We need a precision reducer for the base, shoulder and elbow joints of heavy industrial robots. The robot builders want a unit that stays grease-tight once fitted and carries the arm itself, with no other bearing in the joint. We make drive components on our own lines, and I expect about 10,000 a year. It's a premium product: accuracy and life come before price, but at that volume waste still hurts.

The ratio is 171:1. It must give 3,136 Nm at 15 rpm, 7,840 Nm when accelerating at up to 35 rpm, and survive 15,680 Nm in an emergency stop. The motor has 23 Nm for the rated load. The arm adds a tilting moment of 7,050 Nm or a thrust of 19,600 N. Lost motion is 1 arcmin at most, measured at 3% of rated torque each way. I want 5,000 hours at the rated load, in any position, in a 0 to 40 °C factory, with the housing under 60 °C. Keep it within 360 mm across, 140 mm long and 55 kg.

The robot casting has a 284 mm bore, sixteen M12 bolts and two 10 mm dowels on a 304 mm circle. The arm's flat face has a 245 mm locating rim, 6 mm high and under 268 mm across, with six M14 on 172 mm, eighteen M10 on 220 mm and three 10 mm dowels on 136 mm. From the other side comes the motor on a flat-faced bracket, with a plain 32 x 80 mm shaft and a 10 mm key, no thread in its end. Cables run outside the joint. In house we turn (up to 300 mm swing), mill, grind, cut gears, press, harden and assemble. Foundries, forges, die casters, sinterers, moulders, wire and tube firms and bearing makers all supply us.

The designer's answer:

The hard number is the lost motion. One arcmin at a radius of 115 mm is 115 x 0.00029 = 0.033 mm, and that has to cover every clearance and all the wind-up. The emergency stop is five times the rated torque, so it sizes the parts statically, while the rated 3,136 Nm at 15 rpm sizes the bearings for life.

**Getting 171:1 without play**

A planetary train needs about three stages for 171. With a last ring gear of 130 mm radius, the whole allowance is 0.038 mm for two meshes in series plus the planet bearings. I would be grading whole gears to reach it. A cycloid disc in a ring of pins shares the load over many contacts, and its play can be set by choosing pins of the right diameter.

One cycloid stage alone would need about 171 pins. On a 229 mm circle that is a pitch of 4.2 mm, too fine for a useful pin, and the eccentric would run at motor speed, 35 x 171 = 5,985 rpm. So I put a spur stage first: 12 teeth drive 51, and 40 pins do the rest. The ratio is 1 + 40 x 51/12 = 171, and the cranks turn at only 35 x 40 = 1,400 rpm in the carrier.

The pins are 10 mm on the 229 mm circle, 18 mm apart. The discs have 39 lobes and a throw of 2 mm. One disc would throw its whole side force on the main bearings. At the rated torque that force is about 3,136 / 0.078 = 40 kN, so two discs run opposed, with 20 kN each, and cancel it. Each is 19 mm thick. About ten pins bear on each at the rated torque, and I estimate 1,450 MPa of contact pressure on a rigid disc, nearer 1,700 MPa when the disc gives. That calls for carburised, ground lobes and through-hardened pins.

**Three cranks**

The cranks stand at 63 mm radius, which is also the centre distance of module 2 gears with 12 and 51 teeth. Torque alone puts 3,136 / (6 x 0.063) = 8.3 kN on each of the six crank bearings. The opposed disc forces and the overhung gear bring it to about 10.3 kN. A 30 x 58 x 21 mm tapered bearing rated 53 kN then lasts (53/10.3)^(10/3) x 10⁶ / (600 x 60) = 6,500 hours. With two cranks the same bearing would see 1.5 times the load and last about 1,700 hours, and the 8 mm walls beside its bore leave no room for a much bigger one, so three it is.

Each eccentric is 44 mm across and carries 17 rollers of 9 mm in a 62 mm disc bore. At the rated load a cage sees about 8.3 + 6.7 = 15 kN when the torque force and its share of the side force line up, and I estimate 76 kN in an emergency stop, or 89 kN when the disc gives. By ISO 76 its rollers carry 95 kN static over their full 17 mm, so the factor is 1.25 at best and 1.07 at worst, less what the rounded roller ends take off. The model does not yet order a rating for it.

Twelve and 51 both divide by three, so three identical gears mesh with their cranks in phase. A slot replaces one spline tooth on each crank, and the gear goes on only there. The gears sit in pockets in the output face, closed by the arm. The arm's rim and the seal take up 23 mm at that end anyway, so the pockets cost no length there. On the motor side they would make the unit about 12 mm longer.

**Carrying the arm**

A single crossed-roller bearing would save a seat, but it would leave one end of the cranks' carrier hanging. I use two angular contact ball bearings, 200 x 250 x 24 mm, one outside each disc. Their ball circles are 66 mm apart. Back to back at 40 degrees they act at 66 + 225 x tan 40° = 255 mm, so 7,050 Nm becomes 27.7 kN at each. Lips on their outer rings hold the ring pins in their grooves, and the inner rings guide the discs. A ground spacer under the end plate's rim sets their preload.

The carrier is the output flange with three posts that pass through windows in the discs. The end plate is screwed to the posts with six M16 of class 12.9. At 319 Nm each clamps about 319 / (0.2 x 0.016) = 100 kN, so friction holds 6 x 100 x 0.15 x 0.0815 = 7.3 kNm. The joint carries half the torque: 3.9 kNm when accelerating, 7.8 kNm in an emergency stop. Three 10 mm taper pins take the remainder and keep the crank bores in line.

**Iron, steel and how they are made**

Case, carrier and end plate are ductile iron, sand cast. Aluminium would be lighter, but it grows about 11 millionths per kelvin more than the steel discs. Over 229 mm and 40 K that is 0.1 mm, against pin play of 0.001 mm.

The case is 325 mm across the flange, more than our lathes swing, so it is milled round. Its forty grooves are bored last with a single point, and the bearing seats are ground true to them. The last 4.5 mm of each groove is opened to 10.4 mm so that the tool can run out. Carrier and end plate are screwed and pinned together before their crank bores and bearing seats are ground, and stay a pair.

Discs, cranks and spur gears are forged in 16MnCr5, machined and carburised. Discs and cranks are then ground where they run, the spur gears only on their faces. The splined end of the crank is kept out of the carburising and stays tough. The input gear is turned from bar, the spacer from tube. Pins are headed from wire, hardened and ground centreless; washers and shims are blanked from strip and ground. Bearings, roller cages, retaining rings, screws, taper pins and the seal are bought, though the main and crank bearings and the roller cages are special sizes.

**Motor and sealing**

The input gear is 48 mm across its body and passes through a 52 mm hole. The disc holes are 54 mm and orbit by 2 mm, which leaves 1 mm. The motor shaft goes 40 mm into it, with a key for the torque and two M8 set screws to stop it sliding. The motor face then stands 12 mm clear of the end plate. No cable or hose runs through the unit.

A 245 x 270 x 16 mm nitrile seal closes the output end. It sits 7 mm above the output face, so the arm's 6 mm rim stays 1 mm clear. Liquid gasket on a 5.4 mm land seals the gear pockets, and the flange has a groove for the O-ring that seals the motor bracket. Gasket, O-ring and grease go in at installation.

**Assembly and service**

The carrier stands posts up and takes the lower crank bearings, the lower main bearing and the case. Then come washers, lower disc with its cages, cranks, upper cages, upper disc turned over, washers, and the forty pins. The upper main bearing, spacer and end plate follow. The screws are run down snug, the taper pins driven with the output face on the anvil, and the screws tightened. The upper crank bearings go in last, each with a shim chosen from the measured gap. The unit is turned over for the spur gears and seal. The input gear comes out with the motor; anything deeper is a workshop job, because pins, shims and spacer are selected. With that gear out the motor no longer holds the arm, and a shoulder or elbow can drop on the fitter. No unit may go into either joint until the robot builders provide a lock or prop for the arm, to be fitted before the motor is unbolted.

**Check against the brief**

- Ratio 171: met.
- Rated and accelerating torque: to be tested.
- Emergency stop: to be tested. The lower crank bearing, at an estimated 65 kN against 67 kN static, and the roller cage are the thinnest points. Before release their loads must be worked out, with the crank bearings' preload, and higher ratings ordered where these fall short.
- Motor torque: 3,136 / (171 x 0.8) = 22.9 Nm against 23. It depends on 80% efficiency; to be tested.
- Tilting moment and thrust: to be tested, with the bearing maker's ratings for this special size.
- Lost motion: to be tested on every unit. Spur teeth give 0.1/51 rad over 40, or 0.17 arcmin; splines 0.03/13 over 40, or 0.20; lobes and rollers about 0.28. With an estimated 0.33 of wind-up that is 0.98, almost no margin. A unit that reads over gets the next grade of pins.
- 5,000 hours: 6,500 calculated at the lower crank bearing; to be tested.
- Housing under 60 °C: missed if the rated load of 4.9 kW runs without a pause, because at 80% efficiency 4.9 / 0.8 - 4.9 = 1.2 kW turns to heat, which in a 40 °C factory needs about 1,200 / (10 x 20) = 6 m² of surface in still air, and the reducer has 0.3. Before the model's release, pauses in each cycle must be settled with the buyer, and the temperature is then to be tested on that cycle. The reducer's own surface allows the rated load for only 0.3 / 6 = 5% of the time; the robot casting and the arm add to that. Cooling the casting instead would chill the case but hardly the discs. Discs 10 K warmer than the case use up the play and run under a light preload.
- Tightness in any position and from 0 °C: to be tested. The motor's shaft and its joint to the bracket need seals of their own, which the robot builders have yet to confirm.
- Size: met, 325 mm across against 360 and 125 mm long against 140.
- Mass: met, at a nominal 44 kg without the input gear. Adding up the pieces gives nearer 47 kg with it, still inside 55.
- Interfaces: met, including the plain motor shaft. The case has a 284 mm pilot, with sixteen 13 mm holes for the M12 bolts, two spare ones and two 10 mm dowel holes on 304 mm; the output has a 245 mm pilot, six M14 on 172 mm, eighteen M10 on 220 mm and three 10 mm dowel holes on 136 mm.
- 10,000 a year: not shown. Machine hours, with 400,000 pin grooves to bore, and scrap have to be worked out.
- Cost: not costed. The price of this accuracy is graded pins, rollers, shims and spacers, a matched carrier and plate, and special bearings. Torsional stiffness under load also has to be measured. The model does not yet have the lock or prop for the arm, the pauses in each cycle or a measured stiffness.

design.py (build123d, millimetres) builds the pieces and their assembly, and ends with product, the parts list, where each made piece names the folder of its shop programs. Its other words: bodies: what moves as one, the first standing still; joins: how the copies of a body hold; joints: a tree, each at 0 in the pose drawn; flexible: thin and springy; loops: pins that close a linkage; couples: gears, screws, belts and cables; order: each copy with the way it comes from, and how far; show: about six seconds of the product at work; stands: false if it is held, hung or bolted down; mounted: what a wall, door or bench holds; part_of: the larger machine; carries: the load of its use; yearly: how many are made in a year; spec: the ratings, loads, sizes and flows of such a product; tolerances: datums, sizes and fits that matter, by piece.

FILE: design.py
"""RV-320E-171: two-stage cycloidal joint reducer, standing on its output face."""

import math

from build123d import *


# Heights count from the output face; the gearing is symmetric about MID_Z.
LENGTH = 125
MID_Z = 68
CARRIER_ANGLE = 43  # of the first crank, from +x
BREAK = 0.3
EDGE = 0.5
LEAD_IN = 1
PRESS = 0.02  # interference of the bearing seats and dowels, on the diameter

# Case
FLANGE_D, FLANGE_TOP, FLANGE_T = 325, 110, 30
FLANGE_BOTTOM = FLANGE_TOP - FLANGE_T
PILOT_D, PILOT_END, SKIRT_D = 284, 42, 283.5
CASE_BOTTOM, SKIRT_LEAD_H, SKIRT_LEAD_W = 3, 7, 2.5
GROOVE_ID, GROOVE_OD, GROOVE_DEPTH = 265, 280, 4.3  # for an O-ring JIS B 2401 G270
BOLT_PCD, BOLTS, BOLT_HOLE_D = 304, 16, 13  # clearance for M12
SPARE_HOLE_ANGLE, CASE_DOWEL_ANGLE, JACK_ANGLE = 45, 90, 0  # a pair of each
MOUNT_DOWEL_D, JACK_THREAD = 10, 12
GREASE_ROOM_D = 264

# Main bearings: angular contact, back to back, a special size for such reducers
MAIN_ID, MAIN_OD, MAIN_T = 200, 250, 24
CASE_SEAT_D, CARRIER_SEAT_D = MAIN_OD - PRESS, MAIN_ID + PRESS  # M6, k6
MAIN_OUTER_W, MAIN_INNER_W = 20, 25.9
BALL_D, BALLS, BALL_PCD, BALL_ANGLE = 15.875, 40, 225, -4  # 5/8 inch balls
RACE_R, CONTACT_ANGLE = BALL_D / 2 + 0.02, 40
CAGE_RATIO = (1 - BALL_D * math.cos(math.radians(CONTACT_ANGLE)) / BALL_PCD) / 2
MAIN_INNER_RIB_D, MAIN_INNER_RIB_R, MAIN_OUTER_RIB_D = 221, 2, 229
LIP_ID, LIP_OD, LIP_H, LIP_WEB = 215.6, 218.8, 1.7, 2.5  # traps the ring pins
CAGE_SECTION = [(112.8, 18), (119.9, 18), (119.9, 14.8), (108.5, 3.2), (105.2, 3.2), (105.2, 7.5)]
CAGE_POCKET_PLAY, CAGE_NUB_D, CAGE_NUB_H = 0.05, 3.6, 1.5

# Cycloid stage; pins and rollers are picked by grade to set its play
# Each unit is tested for a lost motion of 1 arcmin at most, with the input locked and 3% of the rated torque each way
GRADED_PLAY = 0.001
PINS, PIN_PCD, PIN_GROOVE_D, PIN_RING_W = 40, 229, 10, 42
PIN_D, PIN_L = PIN_GROOVE_D - GRADED_PLAY, PIN_RING_W - 0.3
PIN_RELIEF_D, PIN_RELIEF_W = 10.4, 4.5  # the boring tool runs out into it at the foot of each groove
LOBES = PINS - 1
THROW = 2
PIN_RADIUS_CORRECTION, PIN_CIRCLE_CORRECTION = -0.02, -0.03  # with the pins' play, 0.0025 on the working flanks
ROOT_D, ROOT_RELIEF = 8, 0.8  # the roots clear the pins also as quenched, and the grinding wheel runs out into them
DISC_T, DISC_GAP, DISC_TIP_D, DISC_HOLE_D = 19, 0.06, 222.4, 54
LOBE_OFFSET = 90 / LOBES  # a quarter pitch: turned over, the same disc is half a pitch on
WINDOW_GAP = 4  # round a post, more than the throw
SHOULDER_LOW, SHOULDER_HIGH = MID_Z - PIN_RING_W / 2, MID_Z + PIN_RING_W / 2
GREASE_ROOM_TOP = SHOULDER_LOW - MAIN_OUTER_W - LEAD_IN

# Carrier and end plate
CRANKS, CRANK_R, CENTRE_HOLE_D = 3, 63, 52
POST_ANGLE = 180 / CRANKS
PLATE_D, SPACER_T = 214, 5  # the spacer is ground in grades, to set the main bearings' preload
SPACER_Z = SHOULDER_HIGH + MAIN_T
SPACER_ID = MAIN_ID + 0.2
PLATE_RIM_Z = SPACER_Z + SPACER_T
POST_H = 52
POST_FOOT, POST_TOP = MID_Z - POST_H / 2, MID_Z + POST_H / 2
POST_OUTER_R, POST_CORNER_R, POST_CORNER_ANGLE = 94, 11, 18
POST_NOSE_AT, POST_NOSE_R = 53, 13
SCREW_THREAD, SCREW_L, SCREW_PCD, SCREW_SPACING = 16, 40, 163, 25  # class 12.9, 319 N m, with threadlocker
SCREW_ANGLE = math.degrees(math.asin(SCREW_SPACING / SCREW_PCD))
SCREW_HEAD_D, SCREW_SOCKET, SCREW_SOCKET_DEPTH, SCREW_SOCKET_MOUTH = 24, 14, 8.8, 16.5  # ISO 4762
SCREW_HOLE_D, COUNTERBORE_D, COUNTERBORE_DEPTH, COUNTERBORE_EDGE = 17.5, 26, 18, 0.7
SCREW_SEAT_Z = LENGTH - COUNTERBORE_DEPTH
POST_THREAD_DEPTH = 31
DOWEL_MOUTH_D, DOWEL_MOUTH_DEPTH, DOWEL_PCD, DOWEL_ANGLE = 12, 11, 122, -8
DOWEL_D, DOWEL_L, DOWEL_TAPER, DOWEL_THREAD, DOWEL_THREAD_DEPTH = 10, 40, 1 / 50, 6, 10  # taper pin ISO 8736, drawn by its thread
DOWEL_DEPTH, DOWEL_DRIVE, DOWEL_DRILL_D = 22, 3, 9.7  # in the post; room to be driven on
DOWEL_Z = POST_TOP - DOWEL_DEPTH
RECESS_AT, RECESS_L, RECESS_W, RECESS_DEPTH, RECESS_CORNER = 34.5, 40, 9.5, 1, 1.2

# Output face; the robot's link closes the gear pockets, with liquid gasket on the land round them
OUTPUT_D, OUTPUT_LEAD_W = 245, 0.6  # h7; the link's H7 rim may reach 6 up this pilot, if it is under 268 across
OUTPUT_SHOULDER = SHOULDER_LOW - MAIN_T
POCKET_D, POCKET_DEPTH, POCKET_CENTRE_D, POCKET_BLEND = 107, 18, 110, 4  # leaves a land of 5.4
INNER_BOLT_THREAD, INNER_BOLT_PCD, INNER_BOLT_ANGLES, INNER_BOLT_DEPTH = 14, 172, (-7.5, 7.5), 23
OUTER_BOLT_THREAD, OUTER_BOLT_PCD, OUTER_BOLT_ANGLES, OUTER_BOLT_DEPTH = 10, 220, (-27.5, -16.5, -5.5, 5.5, 16.5, 27.5), 15
OUTPUT_DOWEL_PCD, OUTPUT_DOWEL_DEPTH = 136, 15
PITCH = {8: 1.25, 10: 1.5, 12: 1.75, 14: 2, 16: 2}  # ISO metric coarse
TAP_RUN_OUT = 2  # pitches of tap drill beyond a thread
DRILL_POINT = 140
REAM_STOCK, REAM_RUN_OUT = 0.2, 2

# Lip seal
SEAL_OD, SEAL_W, SEAL_SEAT_Z = 270, 16, 23
SEAL_WALL, SEAL_LIP_SQUEEZE, SEAL_OVERSIZE = 2, 0.6, 0.5

# Crank bearings, special sizes for such reducers
JOURNAL_D, CUP_D = 30, 58
CRANK_BORE_D = CUP_D - 0.005  # K5: the cups have no play, and yet slide under their preload
TAPER_T, CUP_W, CONE_W = 21, 16, 22.5
CUP_RACE_R = (27.4, 23.5)  # at the wide and the narrow end
CONE_RIB_R, CONE_RIB_W, CONE_NOSE_R, CONE_NOSE_W = 23, 3.5, 18.8, 2.5
TAPER_ROLLERS, TAPER_ROLLER_D, TAPER_ROLLER_L = 18, (7.4, 6.2), 15.5
TAPER_DYNAMIC, TAPER_STATIC = 53, 67  # kN, the least ratings that are ordered
TAPER_CAGE_R, TAPER_CAGE_T = (20, 22.4), 1.2
WASHER_ID, WASHER_OD, WASHER_T = JOURNAL_D + 0.2, 56, 2.8
SHIM_ID, SHIM_OD, SHIM_T = 48, CUP_D - 0.3, 1
ECCENTRIC_D, DISC_BORE_D = 44, 62
ROLLERS, ROLLER_D, ROLLER_L = 17, (DISC_BORE_D - ECCENTRIC_D - GRADED_PLAY) / 2, 17
ROLLER_CAGE_W, ROLLER_CAGE_T = DISC_T - 0.1, 4
CONE_SEAT = DISC_T + WASHER_T  # from MID_Z, like the next two
CUP_SEAT = CONE_SEAT + TAPER_T
SHIM_SEAT = CUP_SEAT + SHIM_T
BORE_RING_T, BORE_RING_GROOVE_D, BORE_RING_GROOVE_W = 2, 61, 2.15  # DIN 472 58
BORE_RING_BACK, BORE_RING_LUG, BORE_RING_EYE, BORE_RING_GAP = 5.2, 6.9, 2.5, 12

# Crankshaft
CRANK_BOTTOM, CRANK_TOP = 1, MID_Z + CONE_SEAT + CONE_W
CRANK_SEAT_D = JOURNAL_D + PRESS  # n5
CRANK_NECK_D, CRANK_NECK_W = 37, 2  # between the eccentrics
CRANK_RELIEF_D, CRANK_RELIEF_W = 28.2, 2  # for the grinding wheel
CENTRE_D, CENTRE_PILOT_D, CENTRE_DEPTH = 6.3, 3, 7
SPLINE_MODULE, SPLINE_TEETH, SPLINE_PLAY = 1, 26, 0.03
SPLINE_D, SPLINE_BORE_D = SPLINE_MODULE * (SPLINE_TEETH + 2), SPLINE_MODULE * (SPLINE_TEETH - 1.6)
SPLINE_END, RUN_OUT_D, RUN_OUT_END, JOURNAL_START = 16.8, 23.3, 22.4, 28.2  # a neck for the hob
INDEX_W, INDEX_FLOOR_R = 3, 10  # a slot in place of one tooth
SHAFT_RING_T, SHAFT_RING_GROOVE_D, SHAFT_RING_GROOVE_W = 1.5, 26.6, 1.6  # DIN 471 28, with collars of 2.1 or more
SHAFT_RING_BACK, SHAFT_RING_LUG, SHAFT_RING_EYE, SHAFT_RING_GAP = 3.2, 4.7, 2, 3

# Spur stage
MODULE, PRESSURE_ANGLE, PINION_TEETH, GEAR_TEETH, SHIFT, BACKLASH = 2, 20, 12, 51, 0.4, 0.05
GEAR_Z, GEAR_W = 4, 10
GEAR_HUB_D, GEAR_RIM_ID, GEAR_RECESS, HUB_RECESS = 44, 84, 2, 1
HUB_LOW, HUB_HIGH = GEAR_Z + HUB_RECESS, GEAR_Z + GEAR_W - HUB_RECESS
TIMING_HOLE_D, TIMING_HOLE_AT = 5, (GEAR_HUB_D + GEAR_RIM_ID) / 4
GEAR_TIP_D = MODULE * (GEAR_TEETH + 2 - 2 * SHIFT)
PINION_TIP_D = MODULE * (PINION_TEETH + 2 + 2 * SHIFT)
INPUT_Z, INPUT_L, INPUT_D, PINION_W = 2, 95, 48, 14
INPUT_NECK_D, INPUT_NECK_END, INPUT_CONE_END = 20, 29, 41
# A motor shaft DIN 748 32 k6 x 80 on the floor of the bore leaves 12 between the motor and the end plate.
MOTOR_SHAFT_D, MOTOR_BORE_DEPTH, KEY_W, KEYWAY_TO = 32, 40, 10, 19.3  # key DIN 6885 10 x 8
KEY_RELIEF_D, KEY_RELIEF_W = 40.5, 5
SET_SCREW_THREAD, SET_SCREW_L, SET_SCREW_SOCKET, SET_SCREW_SOCKET_DEPTH = 8, 8, 4, 3  # ISO 4026, with threadlocker
SET_SCREW_Z, SET_SCREW_ANGLES = 78, (135, 225)  # from the toothed end, and from the keyway
RATIO = 1 + PINS * GEAR_TEETH / PINION_TEETH

# Ratings
RATED_TORQUE, STARTING_TORQUE, TILTING_MOMENT = 3136, 7840, 7050  # N m
INPUT_TORQUE = 23  # N m at the rated torque, with 80% efficiency; the motor is the robot's
THRUST, MASS = 19600, 44000  # N; g without the input gear

# The direction of the lower throws at which the discs mesh with the pins
THROW_ANGLE = -LOBES * (CARRIER_ANGLE + LOBE_OFFSET) % 360
CRANK_ANGLES = [360 / CRANKS * k for k in range(CRANKS)]
UP, DOWN = (Align.CENTER, Align.CENTER, Align.MIN), (Align.CENTER, Align.CENTER, Align.MAX)


def polar(radius, angle):
    return radius * math.cos(math.radians(angle)), radius * math.sin(math.radians(angle))


def at_posts(pcd, angles):
    """The same holes at each of the three posts."""
    return [polar(pcd / 2, crank + POST_ANGLE + angle) for crank in CRANK_ANGLES for angle in angles]


CRANK_AT = [polar(CRANK_R, angle) for angle in CRANK_ANGLES]
SCREWS_AT = at_posts(SCREW_PCD, (-SCREW_ANGLE, SCREW_ANGLE))
DOWELS_AT = at_posts(DOWEL_PCD, (DOWEL_ANGLE,))
INNER_BOLTS_AT = at_posts(INNER_BOLT_PCD, INNER_BOLT_ANGLES)
OUTER_BOLTS_AT = at_posts(OUTER_BOLT_PCD, OUTER_BOLT_ANGLES)
OUTPUT_DOWELS_AT = at_posts(OUTPUT_DOWEL_PCD, (0,))
BOLT_HOLES_AT = [polar(BOLT_PCD / 2, 360 / BOLTS * (k + 0.5)) for k in range(BOLTS)]
SPARE_HOLES_AT, CASE_DOWELS_AT, JACKS_AT = (
    [polar(BOLT_PCD / 2, angle), polar(BOLT_PCD / 2, angle + 180)] for angle in (SPARE_HOLE_ANGLE, CASE_DOWEL_ANGLE, JACK_ANGLE))
PINS_AT = [polar(PIN_PCD / 2, 360 / PINS * k) for k in range(PINS)]
SET_SCREWS_AT = [Rot(0, 0, angle) * Pos(INPUT_D / 2, 0, SET_SCREW_Z) * Rot(0, 90, 0) for angle in SET_SCREW_ANGLES]


def section(points):
    """A half section of (radius, height) points, to revolve about z."""
    with BuildSketch(Plane.XZ) as sketch:
        Polygon(*points, align=None)
    return sketch.sketch


def ring_section(inner_d, outer_d, low, high, edge):
    a, b = inner_d / 2, outer_d / 2
    return section([(a, low + edge), (a + edge, low), (b - edge, low), (b, low + edge),
                    (b, high - edge), (b - edge, high), (a + edge, high), (a, high - edge)])


def blank(d, height, low_edge, high_edge):
    """A round blank on z = 0 with a chamfer at either end."""
    with BuildPart() as part:
        Cylinder(d / 2, height, align=UP)
        for end, edge in ((0, low_edge), (-1, high_edge)):
            if edge:
                chamfer(part.edges().filter_by(GeomType.CIRCLE).sort_by(Axis.Z)[end], edge)
    return part.part


def tooth_chamfer(tip_d, face, way, edge):
    """What a chamfer takes off the tips at the face of a wheel whose metal lies toward `way`."""
    r = tip_d / 2
    return section([(r - edge - 1, face - way), (r + 1, face - way), (r + 1, face + way * (edge + 1))])


def blind_hole(d, depth, drill_d, run_out):
    """A countersunk hole from z = 0 downward, with its drill's run-out and point."""
    point = drill_d / 2 / math.tan(math.radians(DRILL_POINT / 2))
    with BuildPart() as hole:
        revolve(section([(0, 0), (d / 2 + EDGE, 0), (d / 2, -EDGE), (d / 2, -depth), (drill_d / 2, -depth),
                         (drill_d / 2, -depth - run_out), (0, -depth - run_out - point)]), Axis.Z)
    return hole.part


def tapped_hole(d, depth):
    return blind_hole(d, depth, d - PITCH[d], TAP_RUN_OUT * PITCH[d])


def reamed_hole(d, depth):
    return blind_hole(d, depth, round(d) - REAM_STOCK, REAM_RUN_OUT)


def dowel_seat():
    """(radius, height) at both ends of the taper that runs through end plate and post."""
    return [((DOWEL_D - PRESS + (z - DOWEL_Z) * DOWEL_TAPER) / 2, z) for z in (DOWEL_Z - DOWEL_DRIVE, LENGTH - DOWEL_MOUTH_DEPTH)]


def dowel_hole():
    (small, low), (large, high) = dowel_seat()
    drill, end = DOWEL_DRILL_D / 2, low - REAM_RUN_OUT
    with BuildPart() as hole:
        revolve(section([(0, LENGTH), (DOWEL_MOUTH_D / 2, LENGTH), (DOWEL_MOUTH_D / 2, high), (large, high), (small, low), (drill, low),
                         (drill, end), (0, end - drill / math.tan(math.radians(DRILL_POINT / 2)))]), Axis.Z)
    return hole.part


def mouth(d, edge):
    """The chamfer of a hole that opens upward at z = 0."""
    with BuildPart() as cone:
        Cone(d / 2, d / 2 + edge, edge, align=DOWN)
    return cone.part


def post_outline(grow=0):
    """A rounded triangle on +x: a post, or with `grow` the window round it."""
    corner_at = POST_OUTER_R - POST_CORNER_R
    corner, nose = Vector(*polar(corner_at, POST_CORNER_ANGLE)), Vector(POST_NOSE_AT, 0)
    side = corner - nose
    normal = math.degrees(math.atan2(side.Y, side.X) + math.acos((POST_NOSE_R - POST_CORNER_R) / side.length))
    back = Vector(*polar(POST_OUTER_R + grow, POST_CORNER_ANGLE))
    flank_out = corner + Vector(*polar(POST_CORNER_R + grow, normal))
    flank_in = nose + Vector(*polar(POST_NOSE_R + grow, normal))
    other = lambda p: Vector(p.X, -p.Y)
    with BuildSketch() as sketch:
        with BuildLine():
            ThreePointArc(other(back), (POST_OUTER_R + grow, 0), back)
            RadiusArc(back, flank_out, -(POST_CORNER_R + grow))
            Line(flank_out, flank_in)
            ThreePointArc(flank_in, (POST_NOSE_AT - POST_NOSE_R - grow, 0), other(flank_in))
            Line(other(flank_in), other(flank_out))
            RadiusArc(other(flank_out), other(back), -(POST_CORNER_R + grow))
        make_face()
    return sketch.sketch


def pocket_outline():
    """The room for the three spur gears in the output face."""
    with BuildSketch() as sketch:
        Circle(POCKET_CENTRE_D / 2)
        with Locations(*CRANK_AT):
            Circle(POCKET_D / 2)
        fillet([v for v in sketch.vertices() if abs(math.hypot(v.X, v.Y) - POCKET_CENTRE_D / 2) < 0.01], POCKET_BLEND)
    return sketch.sketch


def cycloid_point(t):
    """The disc's flank, t degrees from a root: a shortened epicycloid, offset by the pin's radius."""
    circle, pin = PIN_PCD / 2 + PIN_CIRCLE_CORRECTION, PIN_GROOVE_D / 2 + PIN_RADIUS_CORRECTION
    big, small = Vector(*polar(circle, t)), Vector(*polar(THROW, PINS * t))
    return big - small - (big - small * PINS).normalized() * pin


def lobe_gap(count):
    """Points of the flank from one trimmed tip through a root on +x to the next."""
    low, high = 0, 180 / LOBES
    for _ in range(40):
        t = (low + high) / 2
        low, high = (t, high) if cycloid_point(t).length < DISC_TIP_D / 2 else (low, t)
    steps = [2 * k / count - 1 for k in range(count + 1)]
    return [cycloid_point(t * s * (0.4 + 0.6 * s * s)) for s in steps]


def roots():
    """The centres of the reliefs between the lobes."""
    return [polar(cycloid_point(0).X - ROOT_RELIEF + ROOT_D / 2, LOBE_OFFSET + 360 / LOBES * k) for k in range(LOBES)]


def wheel_outline(curves, count, start=0):
    """`count` repeats of a chain of curves (lists of points), joined by arcs about the centre."""
    edges = []
    for k in range(count):
        for i, points in enumerate(curves):
            here = [p.rotate(Axis.Z, start + 360 / count * k) for p in points]
            following = curves[(i + 1) % len(curves)][0].rotate(Axis.Z, start + 360 / count * (k + (i + 1) // len(curves)))
            edges.append(Edge.make_spline(here))
            edges.append(Edge.make_three_point_arc(here[-1], (here[-1] + following).normalized() * following.length, following))
    return Face(Wire(edges))


def tooth_half_angle(radius, module, teeth, shift, backlash):
    """Half the angle that an involute tooth takes up at this radius."""
    alpha, pitch_r = math.radians(PRESSURE_ANGLE), module * teeth / 2
    involute = lambda a: math.tan(a) - a
    thickness = module * (math.pi / 2 + 2 * shift * math.tan(alpha)) - backlash
    return math.degrees(thickness / 2 / pitch_r + involute(alpha) - involute(math.acos(min(1, pitch_r * math.cos(alpha) / radius))))


def gear_outline(module, teeth, shift, backlash):
    """An involute wheel with a tooth on +x."""
    root, tip = module * (teeth / 2 + shift - 1.25), module * (teeth / 2 + shift + 1)
    radii = [root + (tip - root) * k / 8 for k in range(9)]
    flank = [(r, tooth_half_angle(r, module, teeth, shift, backlash)) for r in radii]
    return wheel_outline([[Vector(*polar(r, -a)) for r, a in flank], [Vector(*polar(r, a)) for r, a in reversed(flank)]], teeth)


def hub_spline_points():
    """The broached spline in a spur gear. The groove on +x is left out, so it goes on only over the crank's index slot."""
    low, high = SPLINE_BORE_D / 2, SPLINE_D / 2 + SPLINE_MODULE / 10
    radii = [low + (high - low) * k / 3 for k in range(4)]
    flank = [(r, tooth_half_angle(r, SPLINE_MODULE, SPLINE_TEETH, 0, 0)) for r in radii]
    groove = [(r, -a) for r, a in flank] + flank[::-1]
    return [(low, 0), *(polar(r, a + 360 / SPLINE_TEETH * k) for k in range(1, SPLINE_TEETH) for r, a in groove)]


def make_case():
    # The pin grooves are jig-bored after all other cutting, and both bearing seats are then ground true to them
    flange, pilot, skirt, seat = FLANGE_D / 2, PILOT_D / 2, SKIRT_D / 2, CASE_SEAT_D / 2
    ring, seal, room = PIN_PCD / 2, SEAL_OD / 2, GREASE_ROOM_D / 2
    with BuildPart() as case:
        revolve(section([
            (seal + LEAD_IN, CASE_BOTTOM), (skirt - SKIRT_LEAD_W, CASE_BOTTOM), (skirt, CASE_BOTTOM + SKIRT_LEAD_H),
            (skirt, PILOT_END), (pilot, PILOT_END), (pilot, FLANGE_BOTTOM),
            (flange - LEAD_IN, FLANGE_BOTTOM), (flange, FLANGE_BOTTOM + LEAD_IN), (flange, FLANGE_TOP - LEAD_IN), (flange - LEAD_IN, FLANGE_TOP),
            (seat + EDGE, FLANGE_TOP), (seat, FLANGE_TOP - EDGE), (seat, SHOULDER_HIGH), (ring, SHOULDER_HIGH),
            (ring, SHOULDER_LOW), (seat, SHOULDER_LOW), (seat, GREASE_ROOM_TOP + LEAD_IN), (seat + LEAD_IN, GREASE_ROOM_TOP),
            (room, GREASE_ROOM_TOP), (room, SEAL_SEAT_Z), (seal, SEAL_SEAT_Z), (seal, CASE_BOTTOM + LEAD_IN)]), Axis.Z)
        inner, outer, floor = GROOVE_ID / 2, GROOVE_OD / 2, FLANGE_TOP - GROOVE_DEPTH
        revolve(section([(inner - BREAK, FLANGE_TOP), (inner, FLANGE_TOP - BREAK), (inner, floor), (outer, floor),
                         (outer, FLANGE_TOP - BREAK), (outer + BREAK, FLANGE_TOP)]), Axis.Z, mode=Mode.SUBTRACT)
        for d, width in ((PIN_GROOVE_D, PIN_RING_W), (PIN_RELIEF_D, PIN_RELIEF_W)):
            with BuildSketch(Plane.XY.offset(SHOULDER_LOW)):
                with Locations(*PINS_AT):
                    Circle(d / 2)
            extrude(amount=width, mode=Mode.SUBTRACT)
        with Locations((0, 0, FLANGE_TOP)):
            with Locations(*BOLT_HOLES_AT, *SPARE_HOLES_AT):
                CounterSinkHole(BOLT_HOLE_D / 2, BOLT_HOLE_D / 2 + BREAK, FLANGE_T, 90)
            with Locations(*CASE_DOWELS_AT):
                CounterSinkHole(MOUNT_DOWEL_D / 2, MOUNT_DOWEL_D / 2 + BREAK, FLANGE_T, 90)
            with Locations(*JACKS_AT):
                CounterSinkHole(JACK_THREAD / 2, JACK_THREAD / 2 + EDGE, FLANGE_T, 90)
    return case.part


def make_carrier():
    # Output flange and three posts in one
    hole, output, seat = CENTRE_HOLE_D / 2, OUTPUT_D / 2, CARRIER_SEAT_D / 2
    groove_z = MID_Z - CUP_SEAT - BORE_RING_T
    with BuildPart() as carrier:
        revolve(section([
            (hole, 0), (output - OUTPUT_LEAD_W, 0), (output, LEAD_IN), (output, OUTPUT_SHOULDER - EDGE), (output - EDGE, OUTPUT_SHOULDER),
            (seat, OUTPUT_SHOULDER), (seat, POST_FOOT - LEAD_IN), (seat - LEAD_IN, POST_FOOT), (hole, POST_FOOT)]), Axis.Z)
        with BuildSketch(Plane.XY.offset(POST_FOOT)):
            with PolarLocations(0, CRANKS, POST_ANGLE):
                add(post_outline())
        extrude(amount=POST_H)
        extrude(pocket_outline(), POCKET_DEPTH, dir=(0, 0, 1), mode=Mode.SUBTRACT)
        with Locations(*CRANK_AT):
            Cylinder(CRANK_BORE_D / 2, POST_FOOT, align=UP, mode=Mode.SUBTRACT)
            with Locations((0, 0, POST_FOOT)):
                add(mouth(CRANK_BORE_D, EDGE), mode=Mode.SUBTRACT)
            with Locations((0, 0, groove_z)):
                Cylinder(BORE_RING_GROOVE_D / 2, BORE_RING_GROOVE_W, align=UP, mode=Mode.SUBTRACT)
        with Locations((0, 0, POST_TOP)):
            with Locations(*SCREWS_AT):
                add(tapped_hole(SCREW_THREAD, POST_THREAD_DEPTH), mode=Mode.SUBTRACT)
        with Locations(*DOWELS_AT):
            add(dowel_hole(), mode=Mode.SUBTRACT)
        for places, cutter in ((INNER_BOLTS_AT, tapped_hole(INNER_BOLT_THREAD, INNER_BOLT_DEPTH)),
                               (OUTER_BOLTS_AT, tapped_hole(OUTER_BOLT_THREAD, OUTER_BOLT_DEPTH)),
                               (OUTPUT_DOWELS_AT, reamed_hole(MOUNT_DOWEL_D, OUTPUT_DOWEL_DEPTH))):
            with Locations(*places):
                add(cutter, rotation=(180, 0, 0), mode=Mode.SUBTRACT)
    return carrier.part


def make_end_plate():
    # Screwed and pinned to its carrier before the crank bores and the bearing seats are ground through both; the two stay a pair
    hole, rim, seat = CENTRE_HOLE_D / 2, PLATE_D / 2, CARRIER_SEAT_D / 2
    groove_top = MID_Z + SHIM_SEAT + BORE_RING_T
    with BuildPart() as plate:
        revolve(section([
            (hole, POST_TOP), (seat - LEAD_IN, POST_TOP), (seat, POST_TOP + LEAD_IN), (seat, PLATE_RIM_Z),
            (rim - EDGE, PLATE_RIM_Z), (rim, PLATE_RIM_Z + EDGE), (rim, LENGTH - EDGE), (rim - EDGE, LENGTH),
            (hole + LEAD_IN, LENGTH), (hole, LENGTH - LEAD_IN)]), Axis.Z)
        with Locations((0, 0, LENGTH)):
            with Locations(*CRANK_AT):
                CounterSinkHole(CRANK_BORE_D / 2, CRANK_BORE_D / 2 + LEAD_IN, LENGTH - POST_TOP, 90)
            with Locations(*SCREWS_AT):
                CounterBoreHole(SCREW_HOLE_D / 2, COUNTERBORE_D / 2, COUNTERBORE_DEPTH, LENGTH - POST_TOP)
                add(mouth(COUNTERBORE_D, COUNTERBORE_EDGE), mode=Mode.SUBTRACT)
        with Locations(*DOWELS_AT):
            add(dowel_hole(), mode=Mode.SUBTRACT)
        with Locations(*[(x, y, groove_top) for x, y in CRANK_AT]):
            Cylinder(BORE_RING_GROOVE_D / 2, BORE_RING_GROOVE_W, align=DOWN, mode=Mode.SUBTRACT)
        with BuildSketch(Plane.XY.offset(LENGTH)):  # the recess for the part number
            with PolarLocations(RECESS_AT, 1, -POST_ANGLE):
                RectangleRounded(RECESS_W, RECESS_L, RECESS_CORNER)
        extrude(amount=-RECESS_DEPTH, mode=Mode.SUBTRACT)
    return plate.part


def make_cycloid_disc():
    # Three bearing bores between three windows for the posts
    # Tips and flanks are ground after hardening, the flanks in the holding of the bores
    with BuildPart() as disc:
        with BuildSketch():
            add(wheel_outline([lobe_gap(24)], LOBES, LOBE_OFFSET))
            with Locations(*roots()):
                Circle(ROOT_D / 2, mode=Mode.SUBTRACT)
            Circle(DISC_HOLE_D / 2, mode=Mode.SUBTRACT)
            with PolarLocations(0, CRANKS, POST_ANGLE):
                add(post_outline(WINDOW_GAP), mode=Mode.SUBTRACT)
            with Locations(*CRANK_AT):
                Circle(DISC_BORE_D / 2, mode=Mode.SUBTRACT)
        extrude(amount=DISC_T / 2, both=True)
        with Locations(Location((0, 0, DISC_T / 2)), Location((0, 0, -DISC_T / 2), (180, 0, 0))):
            with Locations(*CRANK_AT):
                add(mouth(DISC_BORE_D, EDGE), mode=Mode.SUBTRACT)
    return disc.part


def make_crankshaft():
    # The lower throw and the index slot point to +x; throws, spline and gear are all timed from that slot
    # The splined end is left tough, outside the case
    journal, spline, groove = CRANK_SEAT_D / 2, SPLINE_D / 2, SHAFT_RING_GROOVE_D / 2
    low, high = MID_Z - DISC_T, MID_Z + DISC_T
    cone = (CENTRE_D - CENTRE_PILOT_D) / 2 / math.tan(math.radians(30))
    point = CENTRE_PILOT_D / 2 / math.tan(math.radians(DRILL_POINT / 2))
    centre = [(CENTRE_D / 2, 0), (CENTRE_PILOT_D / 2, cone), (CENTRE_PILOT_D / 2, CENTRE_DEPTH), (0, CENTRE_DEPTH + point)]
    with BuildPart() as crank:
        revolve(section([
            *[(r, CRANK_BOTTOM + depth) for r, depth in reversed(centre)],
            (spline - EDGE, CRANK_BOTTOM), (spline, CRANK_BOTTOM + EDGE),
            (spline, HUB_LOW - SHAFT_RING_GROOVE_W), (groove, HUB_LOW - SHAFT_RING_GROOVE_W), (groove, HUB_LOW), (spline, HUB_LOW),
            (spline, HUB_HIGH), (groove, HUB_HIGH), (groove, HUB_HIGH + SHAFT_RING_GROOVE_W), (spline, HUB_HIGH + SHAFT_RING_GROOVE_W),
            (spline, SPLINE_END), (RUN_OUT_D / 2, SPLINE_END), (RUN_OUT_D / 2, RUN_OUT_END), (journal, JOURNAL_START), (journal, CRANK_TOP - EDGE), (journal - EDGE, CRANK_TOP),
            *[(r, CRANK_TOP - depth) for r, depth in centre]]), Axis.Z)
        with Locations(Location((THROW, 0, MID_Z), (180, 0, 0)), Location((-THROW, 0, MID_Z))):
            add(blank(ECCENTRIC_D, DISC_T, 0, EDGE))
        with BuildSketch(Plane.XZ):
            for d, width, z in ((CRANK_RELIEF_D, CRANK_RELIEF_W, low - CRANK_RELIEF_W / 2), (CRANK_NECK_D, CRANK_NECK_W, MID_Z),
                                (CRANK_RELIEF_D, CRANK_RELIEF_W, high + CRANK_RELIEF_W / 2)):
                with Locations((d / 2, z)):
                    SlotOverall(ECCENTRIC_D / 2, width, align=(Align.MIN, Align.CENTER))
        revolve(axis=Axis.Z, mode=Mode.SUBTRACT)
        with BuildSketch(Plane.XY.offset(CRANK_BOTTOM)):
            Circle(SPLINE_D)
            add(gear_outline(SPLINE_MODULE, SPLINE_TEETH, 0, SPLINE_PLAY), mode=Mode.SUBTRACT)
        extrude(amount=SPLINE_END - CRANK_BOTTOM, mode=Mode.SUBTRACT)
        with BuildSketch(Plane.YZ.offset(INDEX_FLOOR_R)):
            SlotCenterToCenter(2 * SPLINE_END, INDEX_W, rotation=90)
        extrude(amount=spline, mode=Mode.SUBTRACT)
    return crank.part


def make_spur_gear():
    # A tooth, the spline's wide master tooth and the timing hole lie on +x
    bore, hub, rim = SPLINE_BORE_D / 2, GEAR_HUB_D / 2, GEAR_RIM_ID / 2
    with BuildPart() as gear:
        with BuildSketch():
            add(gear_outline(MODULE, GEAR_TEETH, -SHIFT, BACKLASH))
            Polygon(*hub_spline_points(), align=None, mode=Mode.SUBTRACT)
            with Locations((TIMING_HOLE_AT, 0)):
                Circle(TIMING_HOLE_D / 2, mode=Mode.SUBTRACT)
        extrude(amount=GEAR_W)
        for face, way in ((0, 1), (GEAR_W, -1)):
            floor, hub_face = face + way * GEAR_RECESS, face + way * HUB_RECESS
            revolve(tooth_chamfer(GEAR_TIP_D, face, way, EDGE), Axis.Z, mode=Mode.SUBTRACT)
            revolve(section([(0, face), (rim, face), (rim - 2 * GEAR_RECESS, floor), (hub + 2 * (GEAR_RECESS - HUB_RECESS), floor), (hub, hub_face),
                             (bore + EDGE, hub_face), (bore - EDGE, hub_face + 2 * way * EDGE), (0, hub_face + 2 * way * EDGE)]), Axis.Z, mode=Mode.SUBTRACT)
    return gear.part


def make_input_gear():
    outside, neck, bore, relief = INPUT_D / 2, INPUT_NECK_D / 2, MOTOR_SHAFT_D / 2, KEY_RELIEF_D / 2
    floor = INPUT_L - MOTOR_BORE_DEPTH
    with BuildPart() as pinion:
        revolve(section([
            (0, PINION_W), (neck, PINION_W), (neck, INPUT_NECK_END), (outside, INPUT_CONE_END),
            (outside, INPUT_L - LEAD_IN), (outside - LEAD_IN, INPUT_L), (bore + LEAD_IN, INPUT_L), (bore, INPUT_L - LEAD_IN),
            (bore, floor + KEY_RELIEF_W), (relief, floor + KEY_RELIEF_W), (relief, floor), (0, floor)]), Axis.Z)
        extrude(gear_outline(MODULE, PINION_TEETH, SHIFT, BACKLASH), PINION_W, dir=(0, 0, 1))
        revolve(tooth_chamfer(PINION_TIP_D, 0, 1, LEAD_IN), Axis.Z, mode=Mode.SUBTRACT)
        with Locations(*SET_SCREWS_AT):
            Cylinder(SET_SCREW_THREAD / 2, outside, align=DOWN, mode=Mode.SUBTRACT)
        with Locations((0, 0, floor + KEY_RELIEF_W)):
            Box(KEYWAY_TO, KEY_W, MOTOR_BORE_DEPTH, align=(Align.MIN, Align.CENTER, Align.MIN), mode=Mode.SUBTRACT)
    return pinion.part


def make_ring_pin():
    # Free to spin in its groove
    with BuildPart() as pin:
        Cylinder(PIN_D / 2, PIN_L)
        chamfer(pin.edges().filter_by(GeomType.CIRCLE), EDGE)
    return pin.part


def make_crank_washer():
    # Guides a roller cage
    with BuildPart() as washer:
        with BuildSketch():
            Circle(WASHER_OD / 2)
            Circle(WASHER_ID / 2, mode=Mode.SUBTRACT)
        extrude(amount=WASHER_T)
    return washer.part


def make_cup_shim():
    # Ground in grades of 0.01 from 0.7 to 1.3. It is chosen last, from the gap between the loaded upper cup
    # and its ring, and sets the preload of both bearings of its crank
    with BuildPart() as shim:
        with BuildSketch():
            Circle(SHIM_OD / 2)
            Circle(SHIM_ID / 2, mode=Mode.SUBTRACT)
        extrude(amount=SHIM_T)
    return shim.part


def make_preload_spacer():
    with BuildPart() as spacer:
        revolve(ring_section(SPACER_ID, PLATE_D, 0, SPACER_T, EDGE), Axis.Z)
    return spacer.part


def raceway():
    with BuildSketch(Plane.XZ) as sketch:
        with Locations((BALL_PCD / 2, MAIN_T / 2)):
            Circle(RACE_R)
    return sketch.sketch


def make_main_outer_ring():
    """z = 0 bears on the case's shoulder."""
    outside, land, rib = MAIN_OD / 2, BALL_PCD / 2 + RACE_R + 0.05, MAIN_OUTER_RIB_D / 2
    with BuildPart() as ring:
        revolve(section([
            (LIP_OD / 2, 0), (outside - LEAD_IN, 0), (outside, LEAD_IN), (outside, MAIN_OUTER_W - LEAD_IN), (outside - LEAD_IN, MAIN_OUTER_W),
            (land, MAIN_OUTER_W), (land, MAIN_T / 2), (rib, MAIN_T / 2), (rib, LIP_WEB), (LIP_ID / 2, LIP_WEB),
            (LIP_ID / 2, -LIP_H), (LIP_OD / 2, -LIP_H)]), Axis.Z)
        revolve(raceway(), Axis.Z, mode=Mode.SUBTRACT)
    return ring.part


def make_main_inner_ring():
    """Its thin end reaches past the outer ring and guides a disc."""
    bore, land, rib, end = MAIN_ID / 2, BALL_PCD / 2 - RACE_R - 0.05, MAIN_INNER_RIB_D / 2, MAIN_T - MAIN_INNER_W
    with BuildPart() as ring:
        revolve(section([
            (bore + EDGE, end), (land, end), (land, MAIN_T / 2), (rib, MAIN_T / 2), (rib, MAIN_T), (bore + LEAD_IN, MAIN_T),
            (bore, MAIN_T - LEAD_IN), (bore, end + EDGE)]), Axis.Z)
        fillet(ring.edges().filter_by(GeomType.CIRCLE).group_by(Axis.Z)[-1].sort_by(SortBy.RADIUS)[-1], MAIN_INNER_RIB_R)
        revolve(raceway(), Axis.Z, mode=Mode.SUBTRACT)
    return ring.part


def make_main_cage():
    nub_at, top = CAGE_SECTION[0]
    with BuildPart() as cage:
        revolve(section(CAGE_SECTION), Axis.Z)
        with Locations((0, 0, top)):
            with PolarLocations(nub_at + CAGE_NUB_D / 4, BALLS, 180 / BALLS):
                Cylinder(CAGE_NUB_D / 2, CAGE_NUB_H, align=DOWN)
        with Locations((0, 0, MAIN_T / 2)):
            with PolarLocations(BALL_PCD / 2, BALLS):
                Sphere(BALL_D / 2 + CAGE_POCKET_PLAY, rotation=(0, 45, 0), mode=Mode.SUBTRACT)
    return cage.part


def make_main_ball():
    with BuildPart() as ball:
        Sphere(BALL_D / 2)
    return ball.part


def make_crank_cup():
    """z = 0 is the back of the cone."""
    outside, low = CUP_D / 2, TAPER_T - CUP_W
    with BuildPart() as cup:
        revolve(section([(CUP_RACE_R[0], low), (outside - EDGE, low), (outside, low + EDGE), (outside, TAPER_T - EDGE),
                         (outside - EDGE, TAPER_T), (CUP_RACE_R[1], TAPER_T)]), Axis.Z)
    return cup.part


def make_crank_cone():
    """The cone with its rollers and cage."""
    bore = JOURNAL_D / 2
    cup_angle = math.atan((CUP_RACE_R[0] - CUP_RACE_R[1]) / CUP_W)
    roller_angle = math.atan((TAPER_ROLLER_D[0] - TAPER_ROLLER_D[1]) / 2 / TAPER_ROLLER_L)
    lean = math.degrees(cup_angle - roller_angle)
    across, along = Vector(*polar(1, lean)), Vector(*polar(1, lean + 90))
    heel = Vector(CUP_RACE_R[0] - 0.02 - EDGE * math.tan(cup_angle), TAPER_T - CUP_W + EDGE) - across * TAPER_ROLLER_D[0] / 2
    race_low = heel - across * (TAPER_ROLLER_D[0] / 2 - 0.1)
    race_high = heel + along * TAPER_ROLLER_L - across * (TAPER_ROLLER_D[1] / 2 - 0.1)
    cage_z = (heel + along * TAPER_ROLLER_L).Y
    with BuildPart() as cone:
        revolve(section([
            (bore + EDGE, 0), (CONE_RIB_R, 0), (CONE_RIB_R, CONE_RIB_W), (race_low.X, CONE_RIB_W), (race_high.X, race_high.Y + EDGE),
            (CONE_NOSE_R, CONE_W - CONE_NOSE_W), (CONE_NOSE_R, CONE_W), (bore + EDGE, CONE_W), (bore, CONE_W - EDGE), (bore, EDGE)]), Axis.Z)
        with PolarLocations(0, TAPER_ROLLERS):
            with Locations(Location((heel.X, 0, heel.Y), (0, -lean, 0))):
                Cone(TAPER_ROLLER_D[0] / 2, TAPER_ROLLER_D[1] / 2, TAPER_ROLLER_L, align=UP)
        revolve(ring_section(2 * TAPER_CAGE_R[0], 2 * TAPER_CAGE_R[1], cage_z - EDGE, cage_z + TAPER_CAGE_T, 0.2), Axis.Z)
    return cone.part


def make_roller_cage():
    # Rollers that run straight on the eccentric and in the disc
    pitch_r = (ECCENTRIC_D + DISC_BORE_D) / 4
    with BuildPart() as cage:
        with BuildSketch():
            Circle(pitch_r + ROLLER_CAGE_T / 2)
            Circle(pitch_r - ROLLER_CAGE_T / 2, mode=Mode.SUBTRACT)
        extrude(amount=ROLLER_CAGE_W / 2, both=True)
        with PolarLocations(pitch_r, ROLLERS):
            Cylinder(ROLLER_D / 2, ROLLER_L)
    return cage.part


def retaining_ring(seat_d, way, back, lug, eye, gap, thickness):
    """A tapered ring, open toward +x, that grows outward (way 1) or inward (way -1) from its seat."""
    seat, shift = seat_d / 2, back / 4
    lug_at, lug_angle = seat + way * lug / 2, math.degrees((gap + lug) / 2 / (seat + way * lug / 2))
    with BuildPart() as ring:
        with BuildSketch():
            Circle(seat)
            with Locations((-way * shift, 0)):
                Circle(seat + way * (back - shift), mode=Mode.ADD if way > 0 else Mode.SUBTRACT)
            with PolarLocations(seat + way * lug * 0.45, 2, -lug_angle, 4 * lug_angle):
                RectangleRounded(lug * 1.1, lug, lug / 4)
            Circle(seat, mode=Mode.SUBTRACT if way > 0 else Mode.INTERSECT)
            with PolarLocations(lug_at + way * lug / 8, 2, -lug_angle, 4 * lug_angle):
                Circle(eye / 2, mode=Mode.SUBTRACT)
            Rectangle(seat_d, gap, align=(Align.MIN, Align.CENTER), mode=Mode.SUBTRACT)
        extrude(amount=thickness)
    return ring.part


def make_bore_ring():
    return retaining_ring(BORE_RING_GROOVE_D, -1, BORE_RING_BACK, BORE_RING_LUG, BORE_RING_EYE, BORE_RING_GAP, BORE_RING_T)


def make_shaft_ring():
    return retaining_ring(SHAFT_RING_GROOVE_D, 1, SHAFT_RING_BACK, SHAFT_RING_LUG, SHAFT_RING_EYE, SHAFT_RING_GAP, SHAFT_RING_T)


def make_lip_seal():
    # Its back faces out, at z = 0, and its lip points to the grease
    shaft, outside, wall = OUTPUT_D / 2, (SEAL_OD + SEAL_OVERSIZE) / 2, SEAL_WALL
    with BuildPart() as seal:
        revolve(section([
            (shaft + EDGE, 0), (outside, 0), (outside, SEAL_W - LEAD_IN), (outside - EDGE, SEAL_W), (outside - wall, SEAL_W),
            (outside - wall, wall), (shaft + 2 * wall, wall), (shaft + 1.5 * wall, SEAL_W / 2), (shaft + 2 * wall, SEAL_W - 2 * wall),
            (shaft + wall, SEAL_W - wall), (shaft - SEAL_LIP_SQUEEZE, SEAL_W - 2 * wall), (shaft + LEAD_IN, SEAL_W / 2), (shaft + wall, wall)]), Axis.Z)
    return seal.part


def make_carrier_screw():
    with BuildPart() as screw:
        Cylinder(SCREW_HEAD_D / 2, SCREW_THREAD, align=UP)
        fillet(screw.edges().sort_by(Axis.Z)[-1], SCREW_THREAD / 10)
        Cylinder(SCREW_THREAD / 2, SCREW_L, align=DOWN)
        chamfer(screw.edges().sort_by(Axis.Z)[0], EDGE)
        with BuildSketch(Plane.XY.offset(SCREW_THREAD)):
            RegularPolygon(SCREW_SOCKET / 2, 6, major_radius=False)
        extrude(amount=-SCREW_SOCKET_DEPTH, mode=Mode.SUBTRACT)
        with Locations((0, 0, SCREW_THREAD)):
            Cone(SCREW_SOCKET / 2 - EDGE, SCREW_SOCKET_MOUTH / 2, LEAD_IN, align=DOWN, mode=Mode.SUBTRACT)
    return screw.part


def make_set_screw():
    # Its tip bears on the motor's shaft
    with BuildPart() as screw:
        Cylinder(SET_SCREW_THREAD / 2, SET_SCREW_L, align=DOWN)
        chamfer(screw.edges().filter_by(GeomType.CIRCLE), EDGE)
        with BuildSketch():
            RegularPolygon(SET_SCREW_SOCKET / 2, 6, major_radius=False)
        extrude(amount=-SET_SCREW_SOCKET_DEPTH, mode=Mode.SUBTRACT)
    return screw.part


def make_dowel():
    with BuildPart() as dowel:
        Cone(DOWEL_D / 2, (DOWEL_D + DOWEL_L * DOWEL_TAPER) / 2, DOWEL_L, align=UP)
        chamfer(dowel.edges().filter_by(GeomType.CIRCLE), EDGE)
        with Locations((0, 0, DOWEL_L)):
            CounterSinkHole(DOWEL_THREAD / 2, DOWEL_THREAD / 2 + EDGE, DOWEL_THREAD_DEPTH, 90)
    return dowel.part


# Places in the product
CRANK_AXES = [polar(CRANK_R, CARRIER_ANGLE + angle) for angle in CRANK_ANGLES]
THROWS = [polar(THROW, THROW_ANGLE), polar(THROW, THROW_ANGLE + 180)]  # lower, upper
DISC_Z = [MID_Z - (DISC_T + DISC_GAP) / 2, MID_Z + (DISC_T + DISC_GAP) / 2]
ROLLERS_AT = [(x + dx, y + dy, MID_Z + side * DISC_T / 2) for (dx, dy), side in zip(THROWS, (-1, 1)) for x, y in CRANK_AXES]
PINION_ANGLE = CARRIER_ANGLE + (CARRIER_ANGLE + 180 - THROW_ANGLE) * GEAR_TEETH / PINION_TEETH + 180 / PINION_TEETH

def mirrored(x, y, distance, angle=0):
    """The places of a lower and an upper copy that face away from the middle of the gearing."""
    return [Pos(x, y, MID_Z - distance) * Rot(0, 0, angle) * Rot(180, 0, 0), Pos(x, y, MID_Z + distance) * Rot(0, 0, angle)]


def on_cranks(distance, angle=0):
    """Three lower copies, then three upper ones."""
    return [mirrored(x, y, distance, angle)[side] for side in (0, 1) for x, y in CRANK_AXES]


if __name__ == "__main__":
    turned = Rot(0, 0, CARRIER_ANGLE)
    on_input = Pos(0, 0, INPUT_Z) * Rot(0, 0, PINION_ANGLE)
    mains = mirrored(0, 0, PIN_RING_W / 2, BALL_ANGLE)
    disc, crank, gear, pin, washer = make_cycloid_disc(), make_crankshaft(), make_spur_gear(), make_ring_pin(), make_crank_washer()
    outer, inner, cage, ball = make_main_outer_ring(), make_main_inner_ring(), make_main_cage(), make_main_ball()
    cup, cone, rollers, shim, set_screw = make_crank_cup(), make_crank_cone(), make_roller_cage(), make_cup_shim(), make_set_screw()
    bore_ring, shaft_ring, screw, dowel = make_bore_ring(), make_shaft_ring(), make_carrier_screw(), make_dowel()
    assembly = Compound(children=[
        Location() * make_case(),  # Case-1
        turned * make_carrier(),  # Carrier-1
        turned * make_end_plate(),  # End plate-1
        Pos(0, 0, SPACER_Z) * make_preload_spacer(),  # Preload spacer-1
        Pos(*THROWS[0], DISC_Z[0]) * turned * disc,  # Cycloid disc-1
        Pos(*THROWS[1], DISC_Z[1]) * turned * Rot(180, 0, 0) * disc,  # Cycloid disc-2
        *[Pos(x, y, MID_Z) * pin for x, y in PINS_AT],  # Ring pin
        *[Pos(x, y) * Rot(0, 0, THROW_ANGLE) * crank for x, y in CRANK_AXES],  # Crankshaft
        *[Pos(x, y, GEAR_Z) * Rot(0, 0, THROW_ANGLE) * gear for x, y in CRANK_AXES],  # Spur gear
        on_input * make_input_gear(),  # Input gear-1
        *[on_input * place * set_screw for place in SET_SCREWS_AT],  # Set screw
        *[place * washer for place in on_cranks(DISC_T)],  # Crank washer
        *[place * outer for place in mains],  # Main bearing outer ring
        *[place * inner for place in mains],  # Main bearing inner ring
        *[place * cage for place in mains],  # Main bearing cage
        *[place * Pos(*polar(BALL_PCD / 2, 360 / BALLS * k), MAIN_T / 2) * ball for place in mains for k in range(BALLS)],  # Main bearing ball
        *[place * cup for place in on_cranks(CONE_SEAT)],  # Crank bearing cup
        *[place * cone for place in on_cranks(CONE_SEAT)],  # Crank bearing cone
        *[Pos(*place) * rollers for place in ROLLERS_AT],  # Roller cage
        *[Pos(x, y, MID_Z + CUP_SEAT) * shim for x, y in CRANK_AXES],  # Cup shim
        *[place * bore_ring for place in on_cranks(CUP_SEAT, -90)[:CRANKS] + on_cranks(SHIM_SEAT, -90)[CRANKS:]],  # Bore ring
        *[Pos(x, y, z) * shaft_ring for z in (HUB_HIGH, HUB_LOW - SHAFT_RING_T) for x, y in CRANK_AXES],  # Shaft ring
        Pos(0, 0, SEAL_SEAT_Z - SEAL_W) * make_lip_seal(),  # Lip seal-1
        *[turned * Pos(x, y, SCREW_SEAT_Z) * screw for x, y in SCREWS_AT],  # Carrier screw
        *[turned * Pos(x, y, DOWEL_Z) * dowel for x, y in DOWELS_AT],  # Dowel
    ])


def copies(name, *numbers):
    return [f"{name}-{n}" for n in numbers]


def hinge(name, on, moves, at, **more):
    return {"name": name, "type": "hinge", "on": on, "moves": moves, "at": list(at), "axis": [0, 0, 1], **more}


def put(names, lift):
    """A piece that goes in along the axis, from `lift` above its place (below, if negative)."""
    return {"put": names, "from": [0, 0, math.copysign(1, lift)], "travel": abs(lift)}


def balls(n):
    return copies("Main bearing ball", *range((n - 1) * BALLS + 1, n * BALLS + 1))


def main_bearing(n):
    return [f"Main bearing {part}-{n}" for part in ("outer ring", "inner ring", "cage")] + balls(n)


LOWER, UPPER, BOTH = (1, 2, 3), (4, 5, 6), (1, 2, 3, 4, 5, 6)
MAIN_BEARING = f"angular contact ball bearing {MAIN_ID}x{MAIN_OD}x{MAIN_T}, 40 deg"
CRANK_BEARING = f"tapered roller bearing {JOURNAL_D}x{CUP_D}x{TAPER_T}, C {TAPER_DYNAMIC} kN, C0 {TAPER_STATIC} kN"
BALL_SETS = {1: "lower ball set", 2: "upper ball set"}
CASE_STEEL = "case-hardening steel 16MnCr5"

product = {
    "name": "RV-320E-171 cycloidal joint reducer",
    "yearly": 10000,
    "part_of": "industrial robot joint with its servomotor",
    "stands": False,
    "mounted": ["Case-1"],
    "pieces": {
        "Case": {"folder": "case", "material": "ductile iron", "finish": "bright steel"},
        "Carrier": {"folder": "carrier", "material": "ductile iron", "finish": "bright steel"},
        "End plate": {"folder": "end_plate", "material": "ductile iron", "finish": "bright steel"},
        "Preload spacer": {"folder": "preload_spacer", "material": "steel C45", "finish": "bright steel"},
        "Cycloid disc": {"folder": "cycloid_disc", "material": CASE_STEEL, "finish": "bright steel"},
        "Ring pin": {"folder": "ring_pin", "material": "bearing steel 100Cr6", "finish": "bright steel"},
        "Crankshaft": {"folder": "crankshaft", "material": CASE_STEEL, "finish": "bright steel"},
        "Spur gear": {"folder": "spur_gear", "material": CASE_STEEL, "finish": "bright steel"},
        "Input gear": {"folder": "input_gear", "material": CASE_STEEL, "finish": "bright steel"},
        "Crank washer": {"folder": "crank_washer", "material": CASE_STEEL, "finish": "bright steel"},
        "Cup shim": {"folder": "cup_shim", "material": "spring steel", "finish": "bright steel"},
        "Main bearing outer ring": {"bought": MAIN_BEARING, "material": "bearing steel 100Cr6", "finish": "bright steel"},
        "Main bearing inner ring": {"bought": MAIN_BEARING, "material": "bearing steel 100Cr6", "finish": "bright steel"},
        "Main bearing cage": {"bought": MAIN_BEARING, "material": "PA6-GF30", "finish": "light grey plastic"},
        "Main bearing ball": {"bought": MAIN_BEARING, "material": "bearing steel 100Cr6", "finish": "chrome"},
        "Crank bearing cup": {"bought": CRANK_BEARING, "material": "bearing steel 100Cr6", "finish": "bright steel"},
        "Crank bearing cone": {"bought": CRANK_BEARING, "material": "bearing steel 100Cr6", "finish": "bright steel"},
        "Roller cage": {"bought": f"caged roller bearing K{ECCENTRIC_D}x{DISC_BORE_D}x{DISC_T}", "material": "bearing steel 100Cr6", "finish": "bright steel"},
        "Bore ring": {"bought": "circlip DIN 472 58x2", "material": "spring steel", "finish": "bright steel", "flexible": True},
        "Shaft ring": {"bought": "circlip DIN 471 28x1.5", "material": "spring steel", "finish": "blackened steel", "flexible": True},
        "Lip seal": {"bought": f"radial shaft seal {OUTPUT_D}x{SEAL_OD}x{SEAL_W}", "material": "rubber NBR", "finish": "black rubber"},
        "Carrier screw": {"bought": f"ISO4762 M{SCREW_THREAD}x{SCREW_L}", "finish": "blackened steel"},
        "Set screw": {"bought": f"ISO4026 M{SET_SCREW_THREAD}x{SET_SCREW_L}", "finish": "blackened steel"},
        "Dowel": {"bought": f"taper pin ISO 8736 {DOWEL_D}x{DOWEL_L}, hardened", "material": "steel C45", "finish": "bright steel"},
    },
    "bodies": {
        "case": ["Case-1"],
        "carrier": ["Carrier-1", "End plate-1", "Preload spacer-1", *copies("Main bearing inner ring", 1, 2), *copies("Crank bearing cup", *BOTH),
                    *copies("Cup shim", *LOWER), *copies("Bore ring", *BOTH), *copies("Carrier screw", *BOTH), *copies("Dowel", *LOWER)],
        **{f"crank {n}": [f"Crankshaft-{n}", f"Spur gear-{n}",
                          *[c for name in ("Crank bearing cone", "Crank washer", "Shaft ring", "Roller cage") for c in copies(name, n, n + CRANKS)]] for n in LOWER},
        "lower disc": ["Cycloid disc-1"],
        "upper disc": ["Cycloid disc-2"],
        "input gear": ["Input gear-1", *copies("Set screw", 1, 2)],
        **{name: [f"Main bearing cage-{n}", *balls(n)] for n, name in BALL_SETS.items()},
    },
    "joins": [
        ["Lip seal-1", "Case-1", "press"],
        ["Main bearing inner ring-1", "Carrier-1", "press"],
        ["Main bearing inner ring-2", "End plate-1", "press"],
        *[[ring, "Case-1", "press"] for ring in copies("Main bearing outer ring", 1, 2)],
        *[[dowel, half, "press"] for dowel in copies("Dowel", *LOWER) for half in ("Carrier-1", "End plate-1")],
        *[[f"Crank bearing cup-{n}", "Carrier-1" if n in LOWER else "End plate-1", "press"] for n in BOTH],
        *[[f"Crank bearing cone-{n}", f"Crankshaft-{(n - 1) % CRANKS + 1}", "press"] for n in BOTH],
        *[[f"Bore ring-{n}", "Carrier-1" if n in LOWER else "End plate-1", "snap"] for n in BOTH],
        *[[f"Shaft ring-{n}", f"Crankshaft-{(n - 1) % CRANKS + 1}", "snap"] for n in BOTH],
    ],
    # The three tapers are finished through end plate and posts while these are screwed together; the two stay a numbered pair
    "tolerances": {"together": [["Carrier", "End plate"]]},
    "joints": [
        hinge("output", "case", "carrier", (0, 0, MID_Z)),
        hinge("input", "case", "input gear", (0, 0, INPUT_Z + INPUT_L - MOTOR_BORE_DEPTH / 2), hosted=True),
        *[hinge(f"crank {n}", "carrier", f"crank {n}", (*CRANK_AXES[n - 1], MID_Z)) for n in LOWER],
        hinge("lower disc", "crank 1", "lower disc", ROLLERS_AT[0]),
        hinge("upper disc", "crank 1", "upper disc", ROLLERS_AT[CRANKS]),
        *[hinge(name, "case", name, (0, 0, MID_Z + (2 * n - 3) * (PIN_RING_W + MAIN_T) / 2)) for n, name in BALL_SETS.items()],
    ],
    # Each disc also rides on the second and the third crank, and so turns the carrier with it.
    "loops": [{"between": [disc, f"crank {n}"], "at": list(ROLLERS_AT[side * CRANKS + n - 1]), "axis": [0, 0, 1]}
              for side, disc in enumerate(("lower disc", "upper disc")) for n in LOWER[1:]],
    # Cranks count in the carrier: 171 turns of the input give 40 of each crank and one of the output.
    "couples": [
        *[{"follows": f"crank {n}", "drive": "input", "ratio": -PINS / RATIO, "between": [f"Spur gear-{n}", "Input gear-1"]} for n in LOWER],
        {"follows": "output", "drive": "crank 1", "ratio": -1 / PINS, "between": ["Cycloid disc-1", f"Ring pin-{round(THROW_ANGLE * PINS / 360) + 1}"]},
    ],
    "order": [
        {"put": ["Carrier-1"]},
        put(copies("Bore ring", *LOWER), -40),
        *[put([f"Crank bearing cup-{n}", f"Crank bearing cone-{n}"], 90) for n in LOWER],
        put(main_bearing(1), 130),
        put(["Case-1"], 210),
        put(copies("Crank washer", *LOWER), 300),
        put(["Cycloid disc-1"], 330),
        put(copies("Roller cage", *LOWER), 370),
        put(copies("Crankshaft", *LOWER), 460),
        put(copies("Roller cage", *UPPER), 520),
        put(["Cycloid disc-2"], 560),
        put(copies("Crank washer", *UPPER), 590),
        put(copies("Ring pin", *range(1, PINS + 1)), 650),
        put(main_bearing(2), 690),
        put(["Preload spacer-1"], 720),
        put(["End plate-1"], 790),
        # The screws, run down snug, seat the plate on the posts; the pins are driven with the output face on the anvil; the screws then get their torque
        put(copies("Carrier screw", *BOTH), 860),
        put(copies("Dowel", *LOWER), 880),
        *[put([f"Crank bearing cup-{n}", f"Crank bearing cone-{n}"], 890) for n in UPPER],
        put(copies("Cup shim", *LOWER), 910),
        put(copies("Bore ring", *UPPER), 920),
        put(copies("Shaft ring", *LOWER), -60),
        put(copies("Spur gear", *LOWER), -90),
        put(copies("Shaft ring", *UPPER), -120),
        put(["Lip seal-1"], -170),
        {"group": "input", "steps": [
            {"put": ["Input gear-1"]},
            *[{"put": [f"Set screw-{n}"], "from": [*polar(1, PINION_ANGLE + angle), 0], "travel": 20} for n, angle in enumerate(SET_SCREW_ANGLES, 1)]]},
        put(["@input"], 1050),
    ],
    "show": [{"move": {"input": angle * RATIO, **{name: angle * CAGE_RATIO for name in BALL_SETS.values()}}, "seconds": seconds}
             for angle, seconds in ((9, 1.5), (180, 2.5), (0, 2.5))],
    "carries": [{"on": ["Carrier-1"], "newtons": THRUST, "way": [0, 0, 1]}],
    "spec": {
        "size": [FLANGE_D, FLANGE_D, LENGTH],
        "grams": MASS,
        "mates": [["Case-1", f"PCD {BOLT_PCD}"], ["Carrier-1", f"PCD {OUTER_BOLT_PCD}"], ["Carrier-1", f"PCD {INNER_BOLT_PCD}"]],
        "loads": [{"joint": "output", "newton_metres": STARTING_TORQUE},
                  {"on": "Carrier-1", "newtons": TILTING_MOMENT, "way": [1, 0, 0], "at": [0, 0, MID_Z - 1000]}],
        "work": [{"drive": "input", "by": "motor", "out": "output", "travel": 360 / RATIO, "newtons": RATED_TORQUE * 1000, "rated": INPUT_TORQUE * 1000}],
    },
}
